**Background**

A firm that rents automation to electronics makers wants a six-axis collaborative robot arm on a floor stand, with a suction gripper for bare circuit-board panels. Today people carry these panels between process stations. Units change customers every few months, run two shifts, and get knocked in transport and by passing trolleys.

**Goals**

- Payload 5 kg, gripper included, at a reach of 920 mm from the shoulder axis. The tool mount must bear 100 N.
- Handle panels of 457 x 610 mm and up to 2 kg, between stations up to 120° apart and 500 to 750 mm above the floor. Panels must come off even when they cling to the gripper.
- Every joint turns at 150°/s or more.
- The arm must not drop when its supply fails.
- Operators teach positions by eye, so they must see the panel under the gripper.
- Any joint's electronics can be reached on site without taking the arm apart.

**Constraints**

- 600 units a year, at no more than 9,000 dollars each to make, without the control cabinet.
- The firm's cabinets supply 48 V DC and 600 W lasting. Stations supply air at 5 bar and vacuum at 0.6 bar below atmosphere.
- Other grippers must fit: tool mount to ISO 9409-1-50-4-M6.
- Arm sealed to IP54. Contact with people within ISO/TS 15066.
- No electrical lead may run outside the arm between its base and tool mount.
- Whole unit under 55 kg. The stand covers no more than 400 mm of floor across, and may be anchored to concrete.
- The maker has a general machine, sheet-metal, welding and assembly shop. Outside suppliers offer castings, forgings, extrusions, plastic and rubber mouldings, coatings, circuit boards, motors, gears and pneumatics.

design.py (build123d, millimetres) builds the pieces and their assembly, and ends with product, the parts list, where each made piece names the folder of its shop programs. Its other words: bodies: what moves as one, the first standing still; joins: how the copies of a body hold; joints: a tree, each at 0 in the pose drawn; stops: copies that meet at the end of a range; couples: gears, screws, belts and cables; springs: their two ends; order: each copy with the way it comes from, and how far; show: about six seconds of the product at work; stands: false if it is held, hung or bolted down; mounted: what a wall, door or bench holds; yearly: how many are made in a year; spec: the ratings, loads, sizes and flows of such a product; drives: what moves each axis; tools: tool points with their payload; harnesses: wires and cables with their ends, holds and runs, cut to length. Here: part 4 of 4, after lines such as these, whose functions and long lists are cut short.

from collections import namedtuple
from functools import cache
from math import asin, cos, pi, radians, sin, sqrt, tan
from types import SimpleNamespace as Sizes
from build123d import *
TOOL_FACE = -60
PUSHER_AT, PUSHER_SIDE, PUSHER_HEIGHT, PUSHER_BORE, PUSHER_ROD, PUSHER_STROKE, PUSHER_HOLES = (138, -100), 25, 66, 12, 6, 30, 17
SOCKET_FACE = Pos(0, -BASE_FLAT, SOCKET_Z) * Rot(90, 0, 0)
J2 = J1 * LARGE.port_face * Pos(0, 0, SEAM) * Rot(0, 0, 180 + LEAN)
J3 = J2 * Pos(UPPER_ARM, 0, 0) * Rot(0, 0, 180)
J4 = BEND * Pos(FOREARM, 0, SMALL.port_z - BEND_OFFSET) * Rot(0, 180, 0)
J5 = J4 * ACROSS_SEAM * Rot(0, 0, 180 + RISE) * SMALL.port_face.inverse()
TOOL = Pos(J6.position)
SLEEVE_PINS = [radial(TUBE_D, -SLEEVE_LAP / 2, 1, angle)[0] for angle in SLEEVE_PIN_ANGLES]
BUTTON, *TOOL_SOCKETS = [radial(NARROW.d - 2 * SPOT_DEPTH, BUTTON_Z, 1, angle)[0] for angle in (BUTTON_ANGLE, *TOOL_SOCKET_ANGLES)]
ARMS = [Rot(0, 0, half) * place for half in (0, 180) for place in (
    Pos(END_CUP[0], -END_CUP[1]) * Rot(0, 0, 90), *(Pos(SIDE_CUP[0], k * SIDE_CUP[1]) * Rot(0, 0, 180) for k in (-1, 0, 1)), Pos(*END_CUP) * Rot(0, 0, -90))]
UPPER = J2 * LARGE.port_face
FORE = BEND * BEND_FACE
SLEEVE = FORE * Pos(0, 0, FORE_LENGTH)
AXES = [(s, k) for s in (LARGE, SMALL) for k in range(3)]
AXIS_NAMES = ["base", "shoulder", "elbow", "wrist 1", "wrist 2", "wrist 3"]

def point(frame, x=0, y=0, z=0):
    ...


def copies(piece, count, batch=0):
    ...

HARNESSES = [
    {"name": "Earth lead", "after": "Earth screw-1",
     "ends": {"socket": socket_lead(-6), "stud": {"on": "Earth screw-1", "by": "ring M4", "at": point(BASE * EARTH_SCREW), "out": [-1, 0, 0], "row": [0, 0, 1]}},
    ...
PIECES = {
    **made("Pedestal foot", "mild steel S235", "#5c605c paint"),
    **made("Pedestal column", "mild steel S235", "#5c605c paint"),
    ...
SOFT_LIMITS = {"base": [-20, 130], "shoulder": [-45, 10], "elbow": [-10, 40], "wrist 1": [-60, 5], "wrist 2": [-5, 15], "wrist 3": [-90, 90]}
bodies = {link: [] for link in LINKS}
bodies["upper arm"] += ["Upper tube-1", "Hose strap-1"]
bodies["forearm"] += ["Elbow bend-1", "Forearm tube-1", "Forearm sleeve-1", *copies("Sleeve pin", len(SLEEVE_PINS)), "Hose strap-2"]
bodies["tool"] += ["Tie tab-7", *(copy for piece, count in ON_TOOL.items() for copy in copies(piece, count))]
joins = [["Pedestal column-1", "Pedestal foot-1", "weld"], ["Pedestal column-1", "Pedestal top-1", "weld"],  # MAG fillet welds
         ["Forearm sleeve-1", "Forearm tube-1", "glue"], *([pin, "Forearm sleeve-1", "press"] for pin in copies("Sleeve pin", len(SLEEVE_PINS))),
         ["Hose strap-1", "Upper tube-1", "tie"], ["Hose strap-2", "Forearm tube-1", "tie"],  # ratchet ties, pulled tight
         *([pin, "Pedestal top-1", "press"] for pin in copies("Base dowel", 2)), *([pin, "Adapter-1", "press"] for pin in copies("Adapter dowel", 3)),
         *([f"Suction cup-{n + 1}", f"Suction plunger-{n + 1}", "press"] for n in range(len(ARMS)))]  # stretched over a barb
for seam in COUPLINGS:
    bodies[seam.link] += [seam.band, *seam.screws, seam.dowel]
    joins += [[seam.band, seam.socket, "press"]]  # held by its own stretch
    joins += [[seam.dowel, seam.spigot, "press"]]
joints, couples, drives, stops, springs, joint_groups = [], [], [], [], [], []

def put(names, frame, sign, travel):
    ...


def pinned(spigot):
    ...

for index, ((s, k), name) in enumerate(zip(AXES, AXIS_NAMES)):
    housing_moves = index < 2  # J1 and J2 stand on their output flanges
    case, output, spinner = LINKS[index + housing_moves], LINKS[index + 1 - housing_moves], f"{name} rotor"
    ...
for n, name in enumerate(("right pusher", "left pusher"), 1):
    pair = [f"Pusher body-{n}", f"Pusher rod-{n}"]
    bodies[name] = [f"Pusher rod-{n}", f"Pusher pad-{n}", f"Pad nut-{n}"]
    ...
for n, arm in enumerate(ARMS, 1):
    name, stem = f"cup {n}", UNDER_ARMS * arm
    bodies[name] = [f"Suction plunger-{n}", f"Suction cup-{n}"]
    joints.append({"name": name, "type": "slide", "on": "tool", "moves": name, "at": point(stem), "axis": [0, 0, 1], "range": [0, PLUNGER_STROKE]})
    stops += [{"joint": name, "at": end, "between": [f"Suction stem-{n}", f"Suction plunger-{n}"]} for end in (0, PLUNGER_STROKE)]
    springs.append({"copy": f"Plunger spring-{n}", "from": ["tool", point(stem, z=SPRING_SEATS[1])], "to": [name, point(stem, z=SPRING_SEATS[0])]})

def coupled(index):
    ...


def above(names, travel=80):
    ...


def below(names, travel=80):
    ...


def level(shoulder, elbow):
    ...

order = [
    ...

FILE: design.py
    {"group": "foot", "steps": [
        {"put": ["Base-1"]}, put(["Base socket-1"], SOCKET_FACE, 1, 40), above(["Earth washer-1"]), above(["Earth screw-1"]), above(["Cable clip-1"]),
        above(["Clip screw-1"]), below(["Cover gasket-1"]), below(["Base cover-1"]), below(copies("Cover screw", 4))]},
    above(["@foot"]), above(copies("Base washer", 4)), above(copies("Base screw", 4)),
    *joint_groups,
    {"group": "pinned tube", "steps": [{"put": ["Upper tube-1"]}, *pinned("Upper tube-1")]},
    {"group": "shoulder pair", "steps": [{"put": ["@shoulder joint"]}, put(["@pinned tube"], UPPER, 1, 60), *coupled(2), put(["@base joint"], J2, -1, 60), *coupled(1)]},
    above(["@shoulder pair"]), *coupled(0),
    put(["@elbow joint"], UPPER, 1, 60), *coupled(3),
    {"group": "sleeved tube", "steps": [
        {"put": ["Forearm tube-1"]}, put(["Forearm sleeve-1"], FORE, 1, 60), *(put([f"Sleeve pin-{n}"], SLEEVE * pin, 1, 20) for n, pin in enumerate(SLEEVE_PINS, 1)),
        *pinned("Forearm tube-1"), *pinned("Forearm sleeve-1")]},
    {"group": "whole forearm", "steps": [
        {"put": ["@wrist 1 joint"]}, put(["@sleeved tube"], FORE, -1, 60), *coupled(6), put(["Elbow bend-1"], FORE, -1, 60), *coupled(5)]},
    put(["@whole forearm"], J3, -1, 60), *coupled(4),
    put(["@wrist 2 joint"], J4, -1, 60), *coupled(7),
    put(["@wrist 3 joint"], J5, -1, 60), *coupled(8),
    {"group": "tool end", "steps": [
        {"put": ["Tool flange-1"]}, above(copies("Tool board washer", 2)), above(["Tool board-1"]), above(copies("Tool board screw", 2)),
        above(["Light seal-1"]), above(["Light ring-1"]), above(["Light seal-2"]), above(["Tool body-1"]), above(["Tie tab-7"]), above(copies("Tool screw", 6)),
        put(["Teach button-1"], TOOL * BUTTON, 1, 30),
        *(put([socket], TOOL * place, 1, 30) for socket, place in zip(copies("Tool socket", 2), TOOL_SOCKETS))]},
    below(["@tool end"]), *coupled(9),
    *(put(names, s.places[k], 1, 80) for index, (s, k) in enumerate(AXES)
      for names in ([f"@{AXIS_NAMES[index]} cap"], copies("Cap screw", 3, index))),
    {"group": "suction frame", "steps": [
        {"put": ["Frame plate-1"]}, above(["Pusher body-1", "Pusher rod-1"]), above(["Pusher body-2", "Pusher rod-2"]),
        above([*copies("Manifold", 2), "Air tee-1"]), above(copies("Fitting screw", 5)), below(copies("Fitting washer", 9)), below(copies("Fitting nut", 5)),
        below(copies("Pusher screw", 4)), below(copies("Pad nut", 2)), below(copies("Pusher pad", 2)),
        above(copies("Arm washer", len(ARMS), 1)),
        *(side(copies(piece, len(ARMS))) for side, piece in ((below, "Cup arm"), (above, "Arm screw"), (below, "Arm washer"), (below, "Arm nut"), (below, "Stem washer"))),
        *(below([f"{piece}-{n + 1}" for piece in ("Suction stem", "Suction plunger", "Plunger spring")]) for n in range(len(ARMS))),
        above(copies("Stem washer", len(ARMS), 1)), above(copies("Stem nut", len(ARMS))), below(copies("Suction cup", len(ARMS)))]},
    {"group": "spacer", "steps": [{"put": ["Adapter-1"]}, above(["Adapter dowel-1"]), below(["Adapter dowel-2", "Adapter dowel-3"])]},
    below(["@spacer"]), below(["@suction frame"]), below(["Clamp ring-1"]), below(copies("Frame washer", 4)), below(copies("Frame screw", 4)),
    put(["Base plug-1"], SOCKET_FACE, 1, 60), {"put": copies("Hose strap", 2), "in_place": "tied"}]

product = {
    "name": "Six-axis collaborative arm, 5 kg, with pedestal and suction frame",
    "yearly": 600,
    "pieces": PIECES,
    "bodies": bodies,
    "joins": joins,
    "joints": joints,
    "stops": stops,
    "couples": couples,
    "springs": springs,
    "drives": drives,
    "tools": [{"on": "Tool flange-1", "at": point(TOOL, z=TOOL_FACE), "payload_kg": 5}],  # the suction frame takes 2.5 kg of it
    "harnesses": HARNESSES,
    "order": order,
    "stands": False,
    "mounted": ["Pedestal foot-1"],  # on four M12 floor anchors, which belong to the site; without them it would tip
    "show": [{"move": level(-27, -10), "seconds": 0.9},
             {"light": True, "seconds": 0.3},
             {"move": level(-20, 9), "seconds": 0.6},
             {"move": {"base": 60, "wrist 2": 14, "wrist 3": -25}, "seconds": 0.8},
             {"move": {"base": 120, "wrist 2": 0, "wrist 3": -30, **level(-30, 20)}, "seconds": 0.8},
             {"move": level(-36, 2), "seconds": 0.6},
             {"move": {"right pusher": PUSHER_STROKE, "left pusher": PUSHER_STROKE}, "seconds": 0.3},
             {"move": {"right pusher": 0, "left pusher": 0, **level(-30, 20)}, "seconds": 0.5},
             {"move": {"base": 0, "wrist 3": 0, **level(0, 0)}, "seconds": 1.3}],
    "spec": {"grams": 48000, "volts": 48, "watts": 600, "ip": 54,  # arm 22 kg; pedestal 24 kg and suction frame 2 kg, estimated
             "soft_limits": SOFT_LIMITS,
             "loads": [{"on": "Tool flange-1", "newtons": 100, "way": [0, 0, -1]}],  # the payload at 2 g
             "mates": [["Tool flange-1", "PCD 50"]]}}
